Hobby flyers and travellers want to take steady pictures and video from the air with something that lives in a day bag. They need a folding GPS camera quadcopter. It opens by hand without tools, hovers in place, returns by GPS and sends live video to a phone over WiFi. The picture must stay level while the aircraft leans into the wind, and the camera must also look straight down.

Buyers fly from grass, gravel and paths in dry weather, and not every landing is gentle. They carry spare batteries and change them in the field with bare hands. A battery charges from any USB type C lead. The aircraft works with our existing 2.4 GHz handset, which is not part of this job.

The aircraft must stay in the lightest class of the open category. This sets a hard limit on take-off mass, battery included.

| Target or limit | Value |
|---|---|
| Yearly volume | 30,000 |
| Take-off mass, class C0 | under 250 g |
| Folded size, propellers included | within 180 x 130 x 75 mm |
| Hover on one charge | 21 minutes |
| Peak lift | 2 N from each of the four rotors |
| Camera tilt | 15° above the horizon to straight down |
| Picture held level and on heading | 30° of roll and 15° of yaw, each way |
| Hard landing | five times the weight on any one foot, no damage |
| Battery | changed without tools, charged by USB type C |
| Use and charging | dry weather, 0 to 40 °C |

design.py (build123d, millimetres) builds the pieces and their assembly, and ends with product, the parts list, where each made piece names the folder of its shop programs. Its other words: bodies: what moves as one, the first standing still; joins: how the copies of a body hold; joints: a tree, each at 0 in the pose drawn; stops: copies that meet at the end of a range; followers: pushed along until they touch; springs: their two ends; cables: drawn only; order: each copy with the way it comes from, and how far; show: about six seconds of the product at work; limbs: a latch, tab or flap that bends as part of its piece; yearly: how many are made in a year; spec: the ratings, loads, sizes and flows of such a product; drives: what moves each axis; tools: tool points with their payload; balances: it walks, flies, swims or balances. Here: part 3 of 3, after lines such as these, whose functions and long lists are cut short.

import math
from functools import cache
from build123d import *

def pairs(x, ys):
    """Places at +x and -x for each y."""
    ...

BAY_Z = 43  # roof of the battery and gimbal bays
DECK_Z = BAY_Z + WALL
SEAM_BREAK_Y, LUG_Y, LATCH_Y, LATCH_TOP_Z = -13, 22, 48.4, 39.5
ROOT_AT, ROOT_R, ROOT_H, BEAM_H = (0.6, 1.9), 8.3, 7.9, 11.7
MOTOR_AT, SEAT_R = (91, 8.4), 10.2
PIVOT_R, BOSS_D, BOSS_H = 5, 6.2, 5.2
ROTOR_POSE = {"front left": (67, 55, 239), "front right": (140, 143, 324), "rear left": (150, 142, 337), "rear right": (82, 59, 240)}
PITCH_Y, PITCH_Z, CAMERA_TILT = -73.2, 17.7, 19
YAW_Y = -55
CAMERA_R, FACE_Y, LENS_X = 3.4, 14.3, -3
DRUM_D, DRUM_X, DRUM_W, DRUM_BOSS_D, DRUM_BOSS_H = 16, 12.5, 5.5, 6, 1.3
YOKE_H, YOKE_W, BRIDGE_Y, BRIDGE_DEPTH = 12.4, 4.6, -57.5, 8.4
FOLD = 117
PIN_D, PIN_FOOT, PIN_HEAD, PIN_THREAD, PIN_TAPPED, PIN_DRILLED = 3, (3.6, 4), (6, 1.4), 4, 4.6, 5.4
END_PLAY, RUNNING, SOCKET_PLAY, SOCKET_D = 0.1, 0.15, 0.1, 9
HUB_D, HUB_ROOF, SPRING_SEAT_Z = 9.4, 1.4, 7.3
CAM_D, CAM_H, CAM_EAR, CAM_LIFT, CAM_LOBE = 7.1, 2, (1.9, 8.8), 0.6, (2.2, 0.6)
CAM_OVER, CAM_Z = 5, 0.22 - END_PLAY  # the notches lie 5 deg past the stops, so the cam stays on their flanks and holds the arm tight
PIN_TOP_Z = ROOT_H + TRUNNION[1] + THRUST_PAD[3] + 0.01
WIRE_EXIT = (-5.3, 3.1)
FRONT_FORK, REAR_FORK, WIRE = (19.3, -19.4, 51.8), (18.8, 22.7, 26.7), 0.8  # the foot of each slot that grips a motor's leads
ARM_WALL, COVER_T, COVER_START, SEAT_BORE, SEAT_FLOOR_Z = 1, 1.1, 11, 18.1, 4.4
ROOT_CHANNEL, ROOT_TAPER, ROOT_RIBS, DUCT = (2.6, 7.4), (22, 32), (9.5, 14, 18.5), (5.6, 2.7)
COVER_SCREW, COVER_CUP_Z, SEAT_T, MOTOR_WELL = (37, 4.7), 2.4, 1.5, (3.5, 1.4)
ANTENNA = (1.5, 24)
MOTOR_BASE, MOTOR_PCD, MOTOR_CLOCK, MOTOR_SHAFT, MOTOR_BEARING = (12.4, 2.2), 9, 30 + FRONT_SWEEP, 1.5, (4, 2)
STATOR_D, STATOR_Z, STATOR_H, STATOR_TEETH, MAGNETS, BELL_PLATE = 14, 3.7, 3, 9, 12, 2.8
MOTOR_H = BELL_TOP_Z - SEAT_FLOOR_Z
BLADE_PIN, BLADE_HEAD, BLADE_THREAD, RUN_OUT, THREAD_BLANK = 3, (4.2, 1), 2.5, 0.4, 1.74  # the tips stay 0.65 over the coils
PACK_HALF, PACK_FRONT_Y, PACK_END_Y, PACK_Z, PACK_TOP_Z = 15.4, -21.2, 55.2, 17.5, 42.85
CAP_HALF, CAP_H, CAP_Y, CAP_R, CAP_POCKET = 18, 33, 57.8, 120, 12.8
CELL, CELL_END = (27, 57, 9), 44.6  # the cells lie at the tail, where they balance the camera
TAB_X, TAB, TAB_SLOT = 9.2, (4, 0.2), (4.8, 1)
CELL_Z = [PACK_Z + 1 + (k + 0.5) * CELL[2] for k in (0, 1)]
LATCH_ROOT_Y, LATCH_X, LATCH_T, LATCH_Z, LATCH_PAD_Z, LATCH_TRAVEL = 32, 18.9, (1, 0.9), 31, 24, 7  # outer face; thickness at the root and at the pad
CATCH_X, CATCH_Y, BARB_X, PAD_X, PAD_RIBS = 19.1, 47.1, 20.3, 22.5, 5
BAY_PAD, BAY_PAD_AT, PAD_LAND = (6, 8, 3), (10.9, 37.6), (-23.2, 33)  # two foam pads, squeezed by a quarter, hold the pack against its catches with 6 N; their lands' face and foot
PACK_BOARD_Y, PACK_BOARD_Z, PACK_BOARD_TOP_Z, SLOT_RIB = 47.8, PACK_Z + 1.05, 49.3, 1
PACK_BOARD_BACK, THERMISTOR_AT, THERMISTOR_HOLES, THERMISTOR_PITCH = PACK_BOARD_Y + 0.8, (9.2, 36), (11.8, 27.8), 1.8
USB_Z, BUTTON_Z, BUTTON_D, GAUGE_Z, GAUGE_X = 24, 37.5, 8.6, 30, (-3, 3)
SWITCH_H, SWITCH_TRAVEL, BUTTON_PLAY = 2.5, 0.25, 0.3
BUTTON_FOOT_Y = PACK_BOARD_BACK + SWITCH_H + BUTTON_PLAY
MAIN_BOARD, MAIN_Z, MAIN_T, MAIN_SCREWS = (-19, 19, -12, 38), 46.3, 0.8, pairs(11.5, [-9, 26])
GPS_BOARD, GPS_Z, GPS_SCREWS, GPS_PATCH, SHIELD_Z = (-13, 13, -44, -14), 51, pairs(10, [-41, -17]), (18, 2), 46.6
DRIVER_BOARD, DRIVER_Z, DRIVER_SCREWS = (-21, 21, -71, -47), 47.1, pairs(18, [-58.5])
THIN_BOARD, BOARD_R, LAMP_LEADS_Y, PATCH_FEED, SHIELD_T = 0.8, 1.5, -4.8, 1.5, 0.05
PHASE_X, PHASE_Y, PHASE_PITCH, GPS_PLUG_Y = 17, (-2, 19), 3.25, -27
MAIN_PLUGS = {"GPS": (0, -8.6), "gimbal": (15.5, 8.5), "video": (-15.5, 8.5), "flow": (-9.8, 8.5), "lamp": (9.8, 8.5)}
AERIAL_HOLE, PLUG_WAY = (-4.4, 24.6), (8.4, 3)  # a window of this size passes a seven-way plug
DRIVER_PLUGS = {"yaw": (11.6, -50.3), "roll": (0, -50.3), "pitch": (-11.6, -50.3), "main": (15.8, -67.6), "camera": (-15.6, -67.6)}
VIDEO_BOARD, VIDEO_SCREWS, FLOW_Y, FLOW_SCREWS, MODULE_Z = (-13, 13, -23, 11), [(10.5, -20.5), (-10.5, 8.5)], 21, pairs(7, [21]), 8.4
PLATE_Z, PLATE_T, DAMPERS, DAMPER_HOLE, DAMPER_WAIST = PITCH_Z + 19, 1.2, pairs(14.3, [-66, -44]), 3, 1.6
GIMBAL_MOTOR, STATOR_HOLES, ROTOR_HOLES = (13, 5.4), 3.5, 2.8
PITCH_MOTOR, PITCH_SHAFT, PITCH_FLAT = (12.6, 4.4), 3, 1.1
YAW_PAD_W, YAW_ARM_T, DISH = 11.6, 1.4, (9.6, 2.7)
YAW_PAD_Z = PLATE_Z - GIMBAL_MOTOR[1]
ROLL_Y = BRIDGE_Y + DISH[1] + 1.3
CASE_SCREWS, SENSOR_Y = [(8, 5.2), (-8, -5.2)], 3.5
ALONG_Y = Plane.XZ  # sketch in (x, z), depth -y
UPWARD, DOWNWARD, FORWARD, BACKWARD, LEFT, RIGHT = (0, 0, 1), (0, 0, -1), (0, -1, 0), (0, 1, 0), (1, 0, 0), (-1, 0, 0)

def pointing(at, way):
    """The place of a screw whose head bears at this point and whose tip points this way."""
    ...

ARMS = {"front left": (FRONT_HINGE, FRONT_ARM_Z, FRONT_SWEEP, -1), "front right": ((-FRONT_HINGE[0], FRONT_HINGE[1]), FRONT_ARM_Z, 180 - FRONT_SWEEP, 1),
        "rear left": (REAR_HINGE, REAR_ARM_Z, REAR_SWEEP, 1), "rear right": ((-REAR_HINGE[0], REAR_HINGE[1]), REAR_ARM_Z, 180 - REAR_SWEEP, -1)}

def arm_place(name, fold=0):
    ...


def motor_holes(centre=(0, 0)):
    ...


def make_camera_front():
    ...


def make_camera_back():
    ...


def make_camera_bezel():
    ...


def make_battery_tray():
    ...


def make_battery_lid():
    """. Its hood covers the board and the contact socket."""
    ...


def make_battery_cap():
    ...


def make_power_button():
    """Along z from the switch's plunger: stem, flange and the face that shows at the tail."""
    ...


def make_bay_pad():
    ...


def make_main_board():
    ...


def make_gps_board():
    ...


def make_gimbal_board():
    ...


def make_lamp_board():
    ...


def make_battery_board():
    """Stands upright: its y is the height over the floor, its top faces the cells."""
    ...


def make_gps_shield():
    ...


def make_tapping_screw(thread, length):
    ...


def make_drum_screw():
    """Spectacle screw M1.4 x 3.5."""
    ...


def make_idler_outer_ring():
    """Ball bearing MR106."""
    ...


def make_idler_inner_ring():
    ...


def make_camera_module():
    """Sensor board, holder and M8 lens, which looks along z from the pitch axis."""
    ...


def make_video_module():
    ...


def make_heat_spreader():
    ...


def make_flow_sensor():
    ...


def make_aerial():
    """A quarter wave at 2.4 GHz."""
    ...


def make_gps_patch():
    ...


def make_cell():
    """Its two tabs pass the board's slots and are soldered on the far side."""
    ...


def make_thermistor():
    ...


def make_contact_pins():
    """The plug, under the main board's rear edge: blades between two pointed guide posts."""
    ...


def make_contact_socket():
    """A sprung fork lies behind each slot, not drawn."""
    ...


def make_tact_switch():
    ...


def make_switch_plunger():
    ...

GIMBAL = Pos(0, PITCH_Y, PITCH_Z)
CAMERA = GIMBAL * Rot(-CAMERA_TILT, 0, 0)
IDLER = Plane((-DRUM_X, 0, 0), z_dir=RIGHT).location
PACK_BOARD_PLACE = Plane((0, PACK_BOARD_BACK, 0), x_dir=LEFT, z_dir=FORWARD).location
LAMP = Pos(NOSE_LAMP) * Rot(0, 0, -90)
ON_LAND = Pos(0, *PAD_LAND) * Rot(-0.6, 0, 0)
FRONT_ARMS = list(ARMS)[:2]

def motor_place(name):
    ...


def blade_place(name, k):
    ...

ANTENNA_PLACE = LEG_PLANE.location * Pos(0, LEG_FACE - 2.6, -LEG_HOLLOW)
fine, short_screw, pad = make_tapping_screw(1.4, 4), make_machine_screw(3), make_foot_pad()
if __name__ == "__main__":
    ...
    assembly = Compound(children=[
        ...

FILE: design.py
        GIMBAL * pointing((DRUM_X + DRUM_W + DRUM_BOSS_H - 0.8, 0, 0), RIGHT) * make_drum_screw(),  # Drum screw-1
        GIMBAL * IDLER * make_idler_outer_ring(),  # Idler outer ring-1
        CAMERA * IDLER * make_idler_inner_ring(),  # Idler inner ring-1
        CAMERA * make_camera_front(),  # Camera front-1
        CAMERA * make_camera_back(),  # Camera back-1
        CAMERA * make_camera_bezel(),  # Camera bezel-1
        CAMERA * ALONG_Y.location * make_camera_module(),  # Camera module-1
        *[CAMERA * pointing((x, 1.2, z), FORWARD) * make_tapping_screw(1.4, 8) for x, z in CASE_SCREWS],  # Camera screw
        Pos(0, 0, MAIN_Z) * make_main_board(),  # Main board-1
        Location() * make_contact_pins(),  # Contact pins-1
        Pos(*AERIAL_HOLE, MAIN_Z + MAIN_T) * make_aerial(),  # Aerial-1
        Pos(0, 0, SHIELD_Z) * make_gps_shield(),  # GPS shield-1
        Pos(0, 0, GPS_Z) * make_gps_board(),  # GPS board-1
        Pos(0, (GPS_BOARD[2] + GPS_BOARD[3]) / 2, GPS_Z + THIN_BOARD) * make_gps_patch(),  # GPS patch-1
        Pos(0, 0, DRIVER_Z) * make_gimbal_board(),  # Gimbal board-1
        LAMP * make_lamp_board(),  # Lamp board-1
        *[Pos(*at, z) * fine for places, z in ((MAIN_SCREWS, MAIN_Z + MAIN_T), (GPS_SCREWS, GPS_Z + THIN_BOARD), (DRIVER_SCREWS, DRIVER_Z + THIN_BOARD)) for at in places],  # Board screw
        LAMP * Pos(0, 0, THIN_BOARD) * fine,  # Lamp screw-1
        Pos(0, 0, MODULE_Z) * make_video_module(),  # Video module-1
        Pos(0, 0, MODULE_Z) * make_heat_spreader(),  # Heat spreader-1
        Pos(0, 0, MODULE_Z) * make_flow_sensor(),  # Flow sensor-1
        *[Pos(*at, MODULE_Z + 1) * fine for at in VIDEO_SCREWS + FLOW_SCREWS],  # Module screw
        Location() * make_battery_tray(),  # Battery tray-1
        Location() * make_battery_lid(),  # Battery lid-1
        Location() * make_battery_cap(),  # Battery cap-1
        *[Pos(0, CELL_END - CELL[1] / 2, z) * Rot(0, 180 * k, 0) * make_cell() for k, z in enumerate(CELL_Z)],  # Cell
        Pos(*THERMISTOR_AT, CELL_Z[1] + CELL[2] / 2) * make_thermistor(),  # Thermistor-1
        PACK_BOARD_PLACE * make_battery_board(),  # Battery board-1
        Location() * make_contact_socket(),  # Contact socket-1
        pointing((0, PACK_BOARD_BACK, BUTTON_Z), FORWARD) * make_tact_switch(),  # Power switch-1
        pointing((0, PACK_BOARD_BACK, BUTTON_Z), FORWARD) * make_switch_plunger(),  # Switch plunger-1
        pointing((0, BUTTON_FOOT_Y, BUTTON_Z), FORWARD) * make_power_button(),  # Power button-1
        *[ON_LAND * Pos(x, 0, z - PAD_LAND[1]) * Rot(-90, 0, 0) * make_bay_pad() for x, z in pairs(BAY_PAD_AT[0], BAY_PAD_AT[1:])],  # Bay pad
    ])


# ---------------------------------------------------------------- product

GREY, BLACK, GREEN, SMOKE = "#8e9296 plastic", "#141416 plastic", "#17c988 plastic", "#77716a plastic"
MOTOR = "brushless outrunner motor 1403, 2800 KV, 7.4 V, 2.6 A continuous, 5 A peak, shaft 1.5"
GIMBAL_UNIT = "brushless gimbal motor 1104 with Hall angle sensors, 7.4 V, 0.4 A"
PITCH_UNIT = "brushless gimbal motor 1003 with Hall angle sensors and flatted shaft, 7.4 V, 0.4 A"
SWITCH_UNIT = "tact switch 4.2 x 3.2 x 2.5 with return dome, 4 N, surface mount"
IDLER_UNIT = "ball bearing MR106, 6 x 10 x 2.5"
VIDEO_UNIT = "WiFi 5 video transmitter module with heat spreader, 5 V, 1.5 W"


def made(name, material, finish, **more):
    return {name: {"folder": name.lower().replace(" ", "_"), "material": material, "finish": finish, **more}}


def bought(name, material, finish, grams, threads=()):
    return {"bought": name, "material": material, "finish": finish, "grams": grams, **({"threads": threads} if threads else {})}


def tapped(places, d, pitch, start, end):
    return [{"male": False, "d": d, "pitch": pitch, "from": [*at, start], "to": [*at, end]} for at in places]


def threaded(d, pitch, length, relief=0.0):
    return [{"male": True, "d": d, "pitch": pitch, "from": [0, 0, -relief], "to": [0, 0, -length]}]


def copies(name, *numbers):
    return [f"{name}-{n}" for n in numbers]


def spot(place):
    return [round(v, 3) for v in place.position]


def put(what, way, travel=30, **more):
    return {"put": [what] if isinstance(what, str) else what, "from": list(way), "travel": travel, **more}


def signed(angle):
    return (angle + 180) % 360 - 180


ARM_COPIES = dict(zip(ARMS, [("Arm A-1", "Leg A-1", "Blade A-1", "Blade A-2"), ("Arm B-1", "Leg B-1", "Blade B-1", "Blade B-2"),
                             ("Arm B-2", "Arm cover B-1", "Blade B-3", "Blade B-4"), ("Arm A-2", "Arm cover A-1", "Blade A-3", "Blade A-4")]))
BLADE_SWING = (-128, 132)  # from straight until the blade meets the other's boss, toward the trailing and the leading edge
STOWED_SPLAY = {"front": 5, "rear": 16}  # the laid-back blades point this far away from the body
ROTOR_TORQUE, ROTOR_PEAK, ROTOR_RPM, ROTOR_THRUST = 0.008, 0.016, 12200, 2  # 3.4 mN m an ampere, less 0.2 A idle; the speed is that under the propeller at 5 A
GIMBAL_TORQUE, GIMBAL_PEAK, GIMBAL_SPEED = 0.003, 0.005, 100
HARD_LANDING = 12  # five times the weight, on one leg

bodies = {"body": ["Middle body-1"]}
joints, joins, stops, followers, springs, drives, arm_steps, blade_steps, stowed = [], [], [], [], [], [], [], [], {}
for n, (name, (hinge, z, sweep, hand)) in enumerate(ARMS.items(), 1):
    arm, cover, *blades = ARM_COPIES[name]
    fixed = [f"Motor base-{n}", f"Motor stator-{n}", f"Motor winding-{n}", *copies("Motor bearing", 2 * n - 1, 2 * n)]
    turning = [f"Motor bell-{n}", f"Motor magnets-{n}"]
    motor_screws, cover_screws, blade_screws = copies("Motor screw", 3 * n - 2, 3 * n - 1, 3 * n), copies("Cover screw", n), copies("Blade screw", 2 * n - 1, 2 * n)
    in_leg = [f"Antenna-{n}", f"Foot pad-{n}"] if name in FRONT_ARMS else []
    bodies[f"{name} arm"] = [arm, cover, *fixed, *motor_screws, *cover_screws, *in_leg]
    bodies[f"{name} cam"] = [f"Hinge cam-{n}"]
    bodies[f"{name} rotor"] = [*turning, *blade_screws]
    # stowed, the pivots lie across the arm and both blades point back along it
    pivots = ROTOR_POSE[name][0]
    turn = signed(2 * (sweep + 90 - pivots)) / 2
    laid = {f"{name} rotor": turn}
    for k, blade in enumerate(blades):
        bodies[f"{name} blade {k + 1}"] = [blade]
        swung = signed(ROTOR_POSE[name][1 + k] - pivots - 180 * k)
        laid[f"{name} blade {k + 1}"] = signed(sweep + 180 - hand * STOWED_SPLAY[name.split()[0]] - turn - ROTOR_POSE[name][1 + k])
        joints.append({"name": f"{name} blade {k + 1}", "type": "hinge", "on": f"{name} rotor", "moves": f"{name} blade {k + 1}", "at": spot(blade_place(name, k)), "axis": [0, 0, 1],
                       "range": sorted(hand * end - swung for end in BLADE_SWING), "holds_by": "load"})
    stowed.update(laid)
    joints += [{"name": f"{name} fold", "type": "hinge", "on": "body", "moves": f"{name} arm", "at": [*hinge, z], "axis": [0, 0, -hand], "range": [0, FOLD], "after": laid,
                "holds_by": [f"Hinge cam-{n}", "Middle body-1"]},
               {"name": f"{name} detent", "type": "slide", "on": f"{name} arm", "moves": f"{name} cam", "at": [*hinge, z], "axis": [0, 0, 1], "range": [-0.1, 0.8]},
               {"name": f"{name} rotor", "type": "hinge", "on": f"{name} arm", "moves": f"{name} rotor", "at": spot(motor_place(name)), "axis": [0, 0, 1]}]
    stops += [{"joint": f"{name} fold", "at": end, "between": [arm, "Middle body-1"]} for end in (0, FOLD)]
    followers.append({"joint": f"{name} detent", "between": [f"Hinge cam-{n}", "Middle body-1"], "toward": -1})
    springs.append({"copy": f"Hinge spring-{n}", "from": [f"{name} cam", [*hinge, z + CAM_Z + CAM_H]], "to": [f"{name} arm", [*hinge, z + SPRING_SEAT_Z]]})
    drives.append({"joint": f"{name} rotor", "by": [f"Motor base-{n}", f"Motor bell-{n}"], "rated": ROTOR_TORQUE, "peak": ROTOR_PEAK, "speed": 6 * ROTOR_RPM})
    joins.append([f"Hinge pin-{n}", "Middle body-1", "press"])  # by its knurl, down to the floor of its hole
    # thread locker on the screws that turn or shake
    joins += [[f"Hinge screw-{n}", f"Hinge pin-{n}", "glue"], *[[screw, turning[0], "glue"] for screw in blade_screws], *[[screw, fixed[0], "glue"] for screw in motor_screws]]
    leg_steps = [{"group": f"{name} leg", "steps": [{"put": [cover]}, put(in_leg[0], UPWARD), put(in_leg[1], DOWNWARD, 8)]}] if in_leg else []
    if in_leg:
        joins += [[in_leg[0], cover, "glue"], [in_leg[1], cover, "glue"]]
    arm_steps += [*leg_steps,
                  {"group": f"{name} arm", "steps": [{"put": [arm]}, put(fixed + turning, UPWARD), put(f"@{name} leg" if in_leg else cover, DOWNWARD), put(motor_screws, DOWNWARD, 55),
                                                    put(cover_screws, DOWNWARD)]},
                  # cam, spring and arm drop onto the standing pin; the screw draws the arm down against the spring
                  put(f"Hinge cam-{n}", UPWARD), put(f"Hinge spring-{n}", UPWARD), put(f"@{name} arm", UPWARD, 70), put(f"Hinge screw-{n}", UPWARD)]
    blade_steps += [put(blades, UPWARD), put(blade_screws, UPWARD)]
joints.sort(key=lambda joint: ["fold", "detent", "rotor", "1", "2"].index(joint["name"].split()[-1]))
for front, rear in zip(joints[:2], joints[2:4]):  # a leg swings past the rear arm, so that folds first
    front.update(after={**rear["after"], rear["name"]: FOLD, **front["after"]}, lifted=True)

CAMERA_PARTS = ["Camera front-1", "Camera back-1", "Camera bezel-1", "Camera module-1", *copies("Camera screw", 1, 2), "Pitch rotor-1", "Idler inner ring-1"]
bodies["yaw arm"] = ["Yaw arm-1", "Gimbal rotor-1", "Gimbal stator-2", *copies("Rotor screw", 1, 2), *copies("Stator screw", 3, 4)]
bodies["yoke"] = ["Yoke bridge-1", "Gimbal rotor-2", *copies("Rotor screw", 3, 4), "Motor yoke arm-1", "Idler yoke arm-1", *copies("Yoke screw", 1, 2, 3, 4), "Pitch stator-1", "Drum screw-1", "Idler outer ring-1"]
bodies["camera"] = CAMERA_PARTS
bodies["battery"] = ["Battery tray-1", "Battery lid-1", "Battery cap-1", *copies("Cell", 1, 2), "Battery board-1", "Contact socket-1", "Power switch-1", "Thermistor-1"]
bodies["power button"], bodies["plunger"] = ["Power button-1"], ["Switch plunger-1"]
joints += [{"name": "yaw", "type": "hinge", "on": "body", "moves": "yaw arm", "at": [0, YAW_Y, YAW_PAD_Z], "axis": [0, 0, 1], "range": [-20, 20]},
           {"name": "roll", "type": "hinge", "on": "yaw arm", "moves": "yoke", "at": [0, ROLL_Y, PITCH_Z], "axis": [0, 1, 0], "range": [-35, 35]},
           {"name": "pitch", "type": "hinge", "on": "yoke", "moves": "camera", "at": [0, PITCH_Y, PITCH_Z], "axis": [1, 0, 0], "range": [-1, CAMERA_TILT + 90]},
           {"name": "battery", "type": "slide", "on": "body", "moves": "battery", "at": [0, PACK_END_Y, PACK_Z], "axis": [0, 1, 0], "range": [0, 80], "comes_out": True,
            "after": {"left latch": LATCH_TRAVEL, "right latch": LATCH_TRAVEL}, "holds_by": ["Battery tray-1", "Upper shell-1"]},
           {"name": "power button", "type": "slide", "on": "battery", "moves": "power button", "at": [0, CAP_Y, BUTTON_Z], "axis": [0, -1, 0], "range": [0, BUTTON_PLAY + SWITCH_TRAVEL], "holds_by": "hand"},
           {"name": "switch", "type": "slide", "on": "battery", "moves": "plunger", "at": [0, BUTTON_FOOT_Y, BUTTON_Z], "axis": [0, -1, 0], "range": [0, SWITCH_TRAVEL]}]
followers.append({"joint": "switch", "between": ["Switch plunger-1", "Power button-1"], "toward": -1})
stops += [{"joint": "power button", "at": 0, "between": ["Power button-1", "Battery cap-1"]}, {"joint": "switch", "at": SWITCH_TRAVEL, "between": ["Switch plunger-1", "Power switch-1"]}]
drives += [{"joint": joint, "by": by, "rated": GIMBAL_TORQUE, "peak": GIMBAL_PEAK, "speed": GIMBAL_SPEED}
           for joint, by in (("yaw", ["Gimbal stator-1", "Gimbal rotor-1"]), ("roll", ["Gimbal stator-2", "Gimbal rotor-2"]), ("pitch", ["Pitch stator-1", "Pitch rotor-1"]))]
limbs = [{"name": f"{name} latch", "of": "Battery tray-1", "at": [side * (LATCH_X - LATCH_T[0] / 2), LATCH_ROOT_Y + 2.5, LATCH_Z], "axis": [0, 0, side], "range": [0, LATCH_TRAVEL],
          "box": [[min(side * (PACK_HALF + 1), side * (PAD_X + 1)), LATCH_ROOT_Y + 2.5, LATCH_PAD_Z - 1], [max(side * (PACK_HALF + 1), side * (PAD_X + 1)), PACK_END_Y, LATCH_TOP_Z]]}
         for name, side in (("left", 1), ("right", -1))]
LENS_WAY = [0, -math.cos(math.radians(CAMERA_TILT)), math.sin(math.radians(CAMERA_TILT))]
BEHIND_LENS = [-v for v in LENS_WAY]
SPIN = {f"{name} rotor": 1440 * ARMS[name][3] for name in ARMS}


def cable(diameter, colour, *points):
    """points: (body, place), or (body, place, direction) where the direction doesn't follow from the neighbours."""
    spots, through = [Vector(point[1]) for point in points], []
    for k, (body, _, *way) in enumerate(points):
        steps = [(b - a).normalized() for a, b in zip(spots[max(k - 1, 0):k + 1], spots[max(k - 1, 0) + 1:k + 2])]
        way = Vector(way[0]) if way else sum(steps, Vector())
        through.append([body, [round(v, 2) for v in spots[k]], [round(v, 3) for v in way.normalized()]])
    return {"d": diameter, "finish": f"{colour} plastic", "through": through}


def fixed_to(body, place, *points, flip=(1, 1, 1)):
    """Points (x, y, z), or with their direction (x, y, z, i, j, k), given in a place's coordinates."""
    def turned_by(point):
        return (place * Pos(*(v * f for v, f in zip(point, flip)))).position
    return [(body, turned_by(p[:3]), *([turned_by(p[3:]) - place.position] if p[3:] else [])) for p in points]


def in_body(*points, side=1):
    return fixed_to("body", Location(), *points, flip=(side, 1, 1))


def in_bundle(k):
    """Where the k-th of an arm's four leads lies: across and up, from the middle of the bundle."""
    return WIRE * ((k in (0, 3)) - 0.5), WIRE * ((k < 2) - 0.5)


def arm_wire(k):
    """Along the arm, through the ribs' notches, round the hub and up through the roof."""
    out, up = in_bundle(k)
    z, duct, bend, along = (COVER_T + DUCT[1]) / 2 + up, (DUCT[0] + ROOT_CHANNEL[1]) / 2 + out, 2.8 - up, Vector(0, -1).rotate(Axis.Z, -40)
    rise = Vector(WIRE_EXIT) + Vector(along.Y, -along.X) * out - along * up
    foot = rise - along * bend
    return [(70, 8.2 + out, z, *RIGHT), (COVER_SCREW[0], 8.2 + out, z, *RIGHT), (ROOT_TAPER[0], duct, z, *RIGHT), (-0.9, duct, z, *RIGHT), (foot.X, foot.Y, z, *along),
            (rise.X, rise.Y, z + bend, *UPWARD), (rise.X, rise.Y, ROOT_H + 0.6, *UPWARD)]


def service_loop(name, k):
    """Between the root and the fork the leads stand in a loop, 26 long or more; folded, they wrap round the trunnion and need 23."""
    out, up = in_bundle(k)
    if name in FRONT_ARMS:
        loop = [(15.6 + out / 2, -34.6 + out, 56.2 + up, -1, -0.5, 0), (10.2 + out, -31.4, 56.2 + up, *BACKWARD), (13.6, -25.8 - out, 56.2 + up, 1, 0.4, 0)]
    else:
        x = REAR_FORK[0] + WIRE * (k - 1)
        loop = [(x, 32.6, 27, 0, -0.5, 1), (x, 30.6, 31, *UPWARD), (x, 30.6, 35.5, *UPWARD), (x, 28.2, 38, *FORWARD), (x, 26, 35.5, *DOWNWARD), (x, 26.2, 31, *DOWNWARD)]
    return in_body(*loop, side=math.copysign(1, ARMS[name][0][0]))


def down_to_belly(x, side):
    """Under the GPS shield, through the deck and down in front of the battery."""
    return in_body((13, -24.6, DECK_Z + 1.1, *RIGHT), (x + 2.6, -24.6, DECK_Z + 1.1, *RIGHT), (x, -24.6, BAY_Z - 0.4, *DOWNWARD), (x, -24.6, 19, *DOWNWARD), side=side)


def up_from_gimbal(x, plug):
    """Through the deck, forward under the GPS shield, and over to a plug of the gimbal board."""
    (to_x, to_y), top = DRIVER_PLUGS[plug], DRIVER_Z + THIN_BOARD + PLUG_H
    turn = [(to_x, to_y + 4.5, top + 3, 0, -1, 0)] if plug == "camera" else []
    return in_body((x, -35.6, BAY_Z - 0.2, *UPWARD), (x, -38, DECK_Z + 1, *FORWARD), (x, -43.4, DECK_Z + 1, *FORWARD), (x, -45.6, SHIELD_Z + 1, *UPWARD), (x, -45.6, top, *UPWARD),
                   *([] if turn else [((x + to_x) / 2, (to_y - 45.6) / 2, top + 3.2 if x != to_x else top + 2.3)]), *turn, (to_x, to_y, top, *DOWNWARD))


# Rails. VBAT: 7.4 V from the cells through the battery board's 25 A fuse (still to be worked out), protection and switch, and contacts for 28 A: 3.9 A in hover, 22 A with every drive at its peak.
#   5 V: step-down converter on the main board, 2 A, for the video module, the camera behind it, and the lamps. 3.3 V: regulators on the main board (0.6 A:
#   controllers, inertial sensor, barometer, receiver, GPS, compass, flow sensor) and on the gimbal board (0.05 A: controller, Hall sensors, the camera's inertial sensor).
# Rotor motors: one MOSFET bridge each on the main board (5 A parts or better, each on for a third of the time), three AWG 26 leads through the arm, gripped in the root and in a fork, and soldered.
#   A motor takes 1.9 A in hover and 5 A at its peak. A shunt on the main board measures the pack's current: the controller allows 22 A for two seconds and 9 A for good,
#   and cuts a motor whose back voltage fails while the current jumps.
# Gimbal motors: one three-phase bridge each on the gimbal board (1.3 A parts; 0.4 A peak), a bundle of seven AWG 32 wires with the Hall sensors' lines. Each axis homes on its end stops.
# Camera: a bundle to the video module for its supply and signal, and one to the gimbal board for its inertial sensor. Every bundle comes with its plug, which passes the windows on its way.
# GPS and compass: six-way ribbon. From the main board: five ways to the gimbal board, four to the video module, three to the flow sensor, which only sends. Nose lamp: a pair with a plug. Antennas: coaxial leads to the video module.
# Stop: a long press on the power button opens the battery board's switch, which cuts every drive.
# Each ribbon and bundle carries its own return, and is drawn as one cable
RIBBON, BUNDLE, PLUG_H = 0.7, 1.2, 2.9
MAIN_TOP = MAIN_Z + MAIN_T
cables = []
for name, (hinge, _, _, hand) in ARMS.items():
    side, arm, place = math.copysign(1, hinge[0]), f"{name} arm", arm_place(name)
    for k, colour in enumerate(("red", "black", "white")):
        motor = [(MOTOR_AT[0] - 6, MOTOR_AT[1] - WIRE * k, SEAT_FLOOR_Z + 1, *RIGHT), (MOTOR_AT[0] - 11.5, MOTOR_AT[1] - 0.1 - WIRE * k, SEAT_FLOOR_Z + 0.8 - 0.4 * k)]
        pad = PHASE_Y[name not in FRONT_ARMS] + (k - 1) * PHASE_PITCH
        x, y, z = FRONT_FORK if name in FRONT_ARMS else REAR_FORK
        z += WIRE * (2.5 - k)
        if name in FRONT_ARMS:
            way = [(x, y - 1.5, z, *BACKWARD), (x, y + 1.5, z, *BACKWARD), (PHASE_X + 0.8 * (1 - k), pad - 4, 52 + 0.7 * k)]
        else:
            rise = 11.6 - WIRE * k
            way = [(x, y + 1.5, z, *FORWARD), (x, y - 2, z, *FORWARD), (19.9, rise, 36, *UPWARD), (19.9, rise, 48, *UPWARD), (18.4, (rise + pad) / 2, 50.6 + 1.6 * k)]
        cables.append(cable(WIRE - 0.05, colour, *fixed_to(arm, place, *motor, *arm_wire(k), flip=(1, hand, 1)), *service_loop(name, k),
                            *in_body(*way, (PHASE_X, pad, MAIN_TOP, *DOWNWARD), side=side)))
    if name in FRONT_ARMS:
        tip = (ANTENNA_PLACE * Pos(0, 0, ANTENNA[1])).position
        leg = [(*tip, *UPWARD), (tip.X, tip.Y, -1.2, *UPWARD), (tip.X - 2.8, tip.Y + 1.5, 1.7, -1, 0.3, 0), (86.3, 15, 1.7, -0.83, -0.55, 0), (83.3, 10.8, 1.7), (78, 8.7, 1.5, *RIGHT)]
        cables.append(cable(WIRE, "black", *fixed_to(arm, place, *leg, *arm_wire(3), flip=(1, hand, 1)), *service_loop(name, 3),
                            *in_body((17, -23.4, 53), (16.6, -23, 49, -0.2, -0.2, -1), side=side), *down_to_belly(3.4, side),
                            *in_body((7.5, -21.5, 14.6), (10.8, VIDEO_BOARD[2] + 8, MODULE_Z + 2.3, 0, 0.6, -1), side=side)))

PLUG_TOP = MAIN_TOP + PLUG_H
video, flow, to_gimbal, to_gps = ((*MAIN_PLUGS[name], PLUG_TOP, *UPWARD) for name in ("video", "flow", "gimbal", "GPS"))
cables += [
    cable(RIBBON, "grey", *in_body(video, (-15.5, 3, 54.4, *FORWARD), (-15.5, -16, 53.5), (-16.6, -22.5, 49.5)), *down_to_belly(1.8, -1), *in_body((-1.8, -22.6, 15.2), (-1.8, -20.8, MODULE_Z + 3.6, *DOWNWARD))),
    cable(RIBBON, "grey", *in_body(flow, (-11.5, 3, 54.4), (-14.6, -16, 52.8), (-16.2, -22, 49)), *down_to_belly(0.9, -1),
          *in_body((-0.9, -21, 15.6, *BACKWARD), (-0.9, 12, 15.6, *BACKWARD), (0, FLOW_Y - 3.5, MODULE_Z + 3.6, *DOWNWARD))),
    cable(RIBBON, "grey", *in_body(to_gimbal, (15, 3, 54.4, *FORWARD), (14.4, -24, 53.4, *FORWARD), (14.4, -40, 53.4, *FORWARD), (15.6, -62.5, 55, *FORWARD), (*DRIVER_PLUGS["main"], DRIVER_Z + THIN_BOARD + PLUG_H, *DOWNWARD))),
    cable(RIBBON, "grey", *in_body(to_gps, (5, -10, 54), (13.5, -15, 53.6), (16.6, -22.5, 50.6), (GPS_BOARD[1] - 0.8, GPS_PLUG_Y, GPS_Z - 1.5, *RIGHT))),
]
for k, colour in enumerate(("black", "red")):
    step = 2 * k - 1
    (x, y), nose = MAIN_PLUGS["lamp"], tuple((LAMP * Pos(step, LAMP_LEADS_Y, THIN_BOARD)).position)
    cables += [cable(0.6, colour, *in_body((x, y + step / 2, PLUG_TOP, *UPWARD), (x - 3, y - 5 + step, 55), (-4.8 + step / 3, -12, 57.6, *FORWARD), (-4.8 + step / 3, -44, 57.6, *FORWARD),
                                           (-4.8 + step / 3, -69, 55.4), (*nose, *DOWNWARD))),
               cable(0.3, colour, *fixed_to("battery", Location(), (THERMISTOR_AT[0] + step, THERMISTOR_AT[1] + 5, CELL_Z[1] + CELL[2] / 2 + 0.3, *BACKWARD),
                                            (TAB_X + 3.2 + step / 5, CELL_END + 1.2, CELL_Z[1] + 2, *DOWNWARD), (TAB_X + 3.2 + step / 5, CELL_END + 1.2, CELL_Z[1] - 1, *DOWNWARD),
                                            (THERMISTOR_HOLES[0], PACK_BOARD_Y, THERMISTOR_HOLES[1] + step * THERMISTOR_PITCH / 2, *BACKWARD)))]

BEHIND_YAW_ARM = ROLL_Y + GIMBAL_MOTOR[1] + YAW_ARM_T + 3.5

def through_yoke(side, x, z=0.0):
    """Along a yoke arm, through the bridge, and across the roll axis to the yaw arm's back."""
    return [*fixed_to("yoke", Pos(0, 0, PITCH_Z + z), (13.8, PITCH_Y + 9.5, 0, *BACKWARD), (13.8, BRIDGE_Y + 6, 0, *BACKWARD), (9, BEHIND_YAW_ARM, -1.5, *RIGHT), flip=(side, 1, 1)),
            *fixed_to("yaw arm", Pos(x, BEHIND_YAW_ARM, PITCH_Z), (0, 0, 3, *UPWARD)), *in_body((x, -34, 28), (x, -35.6, 37))]


def from_camera(x, z):
    """Out along the pitch axis through the hollow trunnion, and back inside the drum."""
    return [*fixed_to("camera", CAMERA, (x - 1, 2.5 - SENSOR_Y, 4.5, *BACKWARD), (-4, 3, 2 + z), (-9.5, 0, z, *RIGHT)),
            *fixed_to("yoke", GIMBAL, (-13.5, 0, z, *RIGHT), (-16, 2.8, z, *BACKWARD), (-15.8, 5.4, z, 0.2, 1, 0)), *through_yoke(-1, x, z)]


cables += [
    cable(BUNDLE, "black", *in_body((0, YAW_Y + 6.2, PLATE_Z - 0.8, 0, 1, 1), (0, YAW_Y + 8, PLATE_Z + 1.4, 0, 0.6, 1), (1.5, YAW_Y + 12, PLATE_Z + 3.4, *BACKWARD), (3, -38.6, PLATE_Z + 3.6, *BACKWARD)),
          *up_from_gimbal(3, "yaw")),
    cable(BUNDLE, "black", *fixed_to("yaw arm", Pos(0, ROLL_Y + GIMBAL_MOTOR[1], PITCH_Z), (0, 0, -4.4, *BACKWARD), (0, 1.6, -4.4, *BACKWARD), (0, 5, 0, *UPWARD)), *in_body((0, -34, 28), (0, -35.6, 37)),
          *up_from_gimbal(0, "roll")),
    cable(BUNDLE, "black", *fixed_to("yoke", GIMBAL, (DRUM_X + DRUM_W - 2.2, PITCH_MOTOR[0] / 2 - 0.4, 0, -0.5, 1, 0)), *through_yoke(1, 1.4), *up_from_gimbal(1.4, "pitch")),
    cable(1, "black", *from_camera(-2.8, 0.6), *up_from_gimbal(-2.8, "camera")),
    cable(BUNDLE, "black", *from_camera(-1.4, -0.55), *in_body((-1.4, -36, BAY_Z, *UPWARD), (-1.4, -33.5, DECK_Z + 1, *BACKWARD), (0, -27, DECK_Z + 1, *BACKWARD), (0, -24.6, BAY_Z - 0.4, *DOWNWARD),
                                                             (0.4, -24.6, 19, *DOWNWARD), (2, -20.8, MODULE_Z + 3.6, *DOWNWARD))),
]

product = {
    "name": "Folding GPS camera quadcopter",
    "yearly": 30000,
    "pieces": {
        **{k: v for name in ("Middle body", "Upper shell", "Belly cover", "Hatch", "Nose panel", "Arm A", "Arm B", "Leg A", "Leg B", "Arm cover A", "Arm cover B",
                             "Battery tray", "Battery lid", "Battery cap", "Power button") for k, v in made(name, "ABS", GREY).items()},
        **{k: v for name in ("Gimbal plate", "Yoke bridge", "Motor yoke arm", "Idler yoke arm", "Camera front", "Camera back", "Camera bezel")
           for k, v in made(name, "ABS", BLACK).items()},
        **{k: v for name in ("Nose lens", "Nose strip", "Left tail light", "Right tail light") for k, v in made(name, "PC", GREEN).items()},
        **{k: v for name in ("Main board", "GPS board", "Gimbal board", "Battery board", "Lamp board") for k, v in made(name, "FR4", "green plastic").items()},
        **made("Blade A", "PA6", SMOKE), **made("Blade B", "PA6", SMOKE),
        **made("Hinge cam", "acetal (POM)", "white plastic"), **made("Hinge spring", "spring steel", "steel"),
        **made("Hinge pin", "cold-heading steel C10C", "nickel", threads=tapped([(0, 0)], 2, 0.4, END_PLAY + PIN_TOP_Z, END_PLAY + PIN_TOP_Z - PIN_TAPPED)),
        **made("Blade screw", "bolt steel 23MnB4", "nickel", threads=threaded(2, 0.4, BLADE_THREAD, RUN_OUT)),
        **made("Yaw arm", "aluminium A380", "black paint"), **made("Bay pad", "foam", "black rubber"),
        **made("Foot pad", "rubber", "black rubber"), **made("Damper", "silicone", "grey rubber"), **made("GPS shield", "copper", "copper"),
        "Head screw": {"bought": "TAPPING 1.7x6"}, "Lug screw": {"bought": "TAPPING 1.7x14"}, "Belly screw": {"bought": "TAPPING 1.7x5"},
        "Cover screw": {"bought": "TAPPING 1.4x5"}, "Yoke screw": {"bought": "TAPPING 1.4x5"}, "Camera screw": {"bought": "TAPPING 1.4x8"},
        **{name: {"bought": "TAPPING 1.4x4"} for name in ("Board screw", "Lamp screw", "Module screw")},
        "Motor screw": {"bought": "ISO7045 M1.6x5"}, "Stator screw": {"bought": "ISO7045 M1.6x3"}, "Rotor screw": {"bought": "ISO7045 M1.6x3"},
        "Drum screw": bought("spectacle screw M1.4 x 3.5, head 2, slotted, stainless", "stainless steel 304", "blackened steel", 0.05, threaded(1.4, 0.3, 3.5)),
        "Hinge screw": bought("wafer-head screw M2 x 4, head 6 x 1.4, cross recess, nickel plated", "steel", "nickel", 0.39, threaded(2, 0.4, PIN_THREAD)),
        "Idler outer ring": bought(IDLER_UNIT, "bearing steel", "steel", 0.35), "Idler inner ring": bought(IDLER_UNIT, "bearing steel", "steel", 0.25),
        "Motor base": bought(MOTOR, "aluminium 6061-T6", "black anodised", 0.8, tapped(motor_holes(), 1.6, 0.35, 0, MOTOR_BASE[1])),
        "Motor stator": bought(MOTOR, "electrical steel", "steel", 1.6), "Motor winding": bought(MOTOR, "copper", "copper", 1.4),
        "Motor bearing": bought(MOTOR, "bearing steel", "steel", 0.15), "Motor magnets": bought(MOTOR, "neodymium", "nickel", 1.3),
        "Motor bell": bought(MOTOR, "aluminium and steel", "nickel", 2.9, tapped(pairs(PIVOT_R, [0]), 2, 0.4, MOTOR_H, MOTOR_H - BELL_PLATE)),
        "Gimbal stator": bought(GIMBAL_UNIT, "aluminium and copper", "black anodised", 1.6, tapped(pairs(STATOR_HOLES, [0]), 1.6, 0.35, 0, 2.6)),
        "Gimbal rotor": bought(GIMBAL_UNIT, "aluminium and steel", "black anodised", 1.4, tapped(pairs(ROTOR_HOLES, [0]), 1.6, 0.35, GIMBAL_MOTOR[1], GIMBAL_MOTOR[1] - 2.2)),
        "Pitch stator": bought(PITCH_UNIT, "aluminium and copper", "black anodised", 1.3, tapped([(0, 0)], 1.4, 0.3, 0, 2.6)),
        "Pitch rotor": bought(PITCH_UNIT, "aluminium and steel", "black anodised", 1.2),
        "Camera module": bought("camera module, 4K sensor, M8 lens 120 deg, with inertial sensor, 3.3 V", "glass and FR4", "black plastic", 2),
        "Video module": bought(VIDEO_UNIT, "FR4", "green plastic", 3.6), "Heat spreader": bought(VIDEO_UNIT, "aluminium", "aluminium", 1.3),
        "Flow sensor": bought("optical flow sensor module, 3.3 V", "FR4", "black plastic", 0.8),
        "Antenna": bought("sleeve dipole antenna 5 GHz with coaxial lead and U.FL plug", "brass", "brass", 0.4),
        "Aerial": bought("wire aerial 2.4 GHz, 31 mm", "copper", "nickel", 0.06),
        "GPS patch": bought("ceramic GPS patch antenna 18 x 18 x 2", "ceramic", "#d9b99b plastic", 2.9),
        "Cell": bought("lithium polymer pouch cell 902757, 3.7 V, 1600 mAh, 8 C, 15 C in bursts, tabs 4 wide", "lithium polymer", "aluminium", 25.5),
        "Thermistor": bought("film thermistor 10k NTC, B 3435, with leads", "polyimide", "#c98a2b plastic", 0.05),
        "Contact pins": bought("blade battery plug, 8 ways, 2.5 mm, right-angle, with guide posts, 7 A a blade, 5000 matings", "PA46 and brass", "black plastic", 0.9),
        "Contact socket": bought("blade battery socket, 8 ways, 2.5 mm, upright, 7 A a contact, 5000 matings", "PA46 and phosphor bronze", "black plastic", 1),
        "Power switch": bought(SWITCH_UNIT, "steel and PA", "steel", 0.08), "Switch plunger": bought(SWITCH_UNIT, "PA", "black plastic", 0.02),
    },
    "bodies": bodies,
    "joins": [*joins, ["Nose lens-1", "Nose panel-1", "glue"], ["Nose panel-1", "Middle body-1", "glue"], ["Hatch-1", "Upper shell-1", "snap"],
              *[[guide, "Upper shell-1", "glue"] for guide in ("Nose strip-1", "Left tail light-1", "Right tail light-1")],
              *[[pad, "Belly cover-1", "glue"] for pad in copies("Foot pad", 3, 4, 5, 6)], *[[pad, "Middle body-1", "glue"] for pad in copies("Bay pad", 1, 2)],
              *[[damper, other, "snap"] for damper in copies("Damper", 1, 2, 3, 4) for other in ("Gimbal plate-1", "Middle body-1")],
              ["GPS shield-1", "Middle body-1", "glue"], ["GPS patch-1", "GPS board-1", "solder"], ["Contact pins-1", "Main board-1", "solder"], ["Aerial-1", "Main board-1", "solder"],
              ["Contact socket-1", "Battery board-1", "solder"], ["Power switch-1", "Battery board-1", "solder"],
              ["Battery lid-1", "Battery tray-1", "weld"], ["Battery cap-1", "Battery tray-1", "weld"],  # ultrasonic; the ridges that melt are not drawn
              ["Cell-1", "Battery tray-1", "glue"], ["Cell-2", "Cell-1", "glue"], ["Thermistor-1", "Cell-2", "glue"],  # double-sided tape
              *[[cell, "Battery board-1", "solder"] for cell in copies("Cell", 1, 2)],
              ["Pitch rotor-1", "Camera back-1", "glue"], ["Idler inner ring-1", "Camera back-1", "glue"], ["Idler outer ring-1", "Idler yoke arm-1", "glue"]],
    "joints": joints,
    "stops": stops,
    "followers": followers,
    "springs": springs,
    "limbs": limbs,
    "drives": drives,
    "tools": [{"on": "Camera bezel-1", "at": spot(CAMERA * Pos(LENS_X, -FACE_Y, 0)), "payload_kg": 0}],
    "balances": True,
    "cables": cables,
    "order": [
        {"put": ["Middle body-1"]}, put(copies("Hinge pin", 1, 2, 3, 4), UPWARD), put(copies("Bay pad", 1, 2), DOWNWARD, 40),
        {"group": "camera", "steps": [{"put": ["Camera front-1"]}, put("Camera bezel-1", LENS_WAY), put("Camera module-1", BEHIND_LENS), put(["Pitch stator-1", "Pitch rotor-1"], BEHIND_LENS),
                                      put("Camera back-1", BEHIND_LENS), put(copies("Camera screw", 1, 2), BEHIND_LENS),
                                      put(["Idler outer ring-1", "Idler inner ring-1"], RIGHT), put("Idler yoke arm-1", RIGHT), put("Motor yoke arm-1", LEFT), put("Drum screw-1", LEFT)]},
        {"group": "yaw arm", "steps": [{"put": ["Yaw arm-1"]}, put(["Gimbal stator-1", "Gimbal rotor-1"], UPWARD), put(copies("Rotor screw", 1, 2), DOWNWARD),
                                       put("Gimbal plate-1", UPWARD), put(copies("Stator screw", 1, 2), UPWARD)]},
        {"group": "gimbal", "steps": [{"put": ["Yoke bridge-1"]}, put(["Gimbal stator-2", "Gimbal rotor-2"], BACKWARD), put(copies("Rotor screw", 3, 4), FORWARD), put("@camera", FORWARD),
                                      put(copies("Yoke screw", 1, 2, 3, 4), BACKWARD), put("@yaw arm", BACKWARD, 50), put(copies("Stator screw", 3, 4), BACKWARD),
                                      put(copies("Damper", 1, 3), LEFT, 12), put(copies("Damper", 2, 4), RIGHT, 12)]},
        put("@gimbal", DOWNWARD, 60),
        *arm_steps,
        {"group": "main board", "steps": [{"put": ["Main board-1"]}, put("Contact pins-1", DOWNWARD), put("Aerial-1", UPWARD)]},
        {"group": "GPS", "steps": [{"put": ["GPS board-1"]}, put("GPS patch-1", UPWARD)]},
        put("GPS shield-1", UPWARD), put("@main board", UPWARD), put("@GPS", UPWARD), put(["Gimbal board-1", "Lamp board-1"], UPWARD),
        put([*copies("Board screw", *range(1, 11)), "Lamp screw-1"], UPWARD),
        {"group": "nose", "steps": [{"put": ["Nose panel-1"]}, put("Nose lens-1", BACKWARD)]}, put("@nose", UPWARD),
        {"group": "upper shell", "steps": [{"put": ["Upper shell-1"]}, put(["Nose strip-1", "Left tail light-1", "Right tail light-1"], UPWARD)]},
        put("@upper shell", UPWARD, 60), put([*copies("Head screw", 1, 2), *copies("Lug screw", 1, 2)], DOWNWARD, 50),
        {"group": "belly", "steps": [{"put": ["Belly cover-1"]}, put(["Video module-1", "Heat spreader-1"], UPWARD), put("Flow sensor-1", UPWARD), put(copies("Module screw", 1, 2, 3, 4), UPWARD),
                                     put(copies("Foot pad", 3, 4, 5, 6), DOWNWARD)]},
        put("@belly", DOWNWARD), put(copies("Belly screw", 1, 2, 3, 4), DOWNWARD), put("Hatch-1", UPWARD),
        *blade_steps,
        {"group": "battery board", "steps": [{"put": ["Battery board-1"]}, put("Contact socket-1", FORWARD), put(["Power switch-1", "Switch plunger-1"], BACKWARD)]},
        # the tabs are soldered on the board's open back before cells and board go into the tray together
        {"group": "cells", "steps": [{"put": ["Cell-1"]}, put("Cell-2", UPWARD), put("Thermistor-1", UPWARD), put("@battery board", BACKWARD)]},
        {"group": "battery cap", "steps": [{"put": ["Battery cap-1"]}, put("Power button-1", FORWARD)]},
        {"group": "battery", "steps": [{"put": ["Battery tray-1"]}, put("@cells", UPWARD, 40), put("Battery lid-1", UPWARD), put("@battery cap", BACKWARD)]},
        put("@battery", BACKWARD, 90),
    ],
    "show": [{"move": {**SPIN, "pitch": 55, "yaw": 18}, "seconds": 1.6, "steady": True},
             {"move": {**{k: 1.5 * v for k, v in SPIN.items()}, "pitch": CAMERA_TILT, "yaw": -18, "roll": 20}, "seconds": 0.8, "steady": True},
             {"move": {**{k: 2 * v for k, v in SPIN.items()}, "pitch": 0, "yaw": 0, "roll": 0}, "seconds": 0.8, "steady": True},
             {"move": {k: v + 2 * SPIN.get(k, 0) for k, v in stowed.items()}, "seconds": 1},
             {"move": {f"{name} fold": FOLD for name in list(ARMS)[2:]}, "seconds": 1},
             {"move": {f"{name} fold": FOLD for name in FRONT_ARMS}, "seconds": 1}],
    "spec": {"grams": 249, "volts": 7.4, "watts": 29, "run_hours": 0.35,
             "loads": [*[{"on": f"Motor bell-{n}", "newtons": ROTOR_THRUST, "way": list(UPWARD)} for n in (1, 2, 3, 4)],
                       {"on": "Foot pad-1", "newtons": HARD_LANDING, "way": list(UPWARD)}]},
}
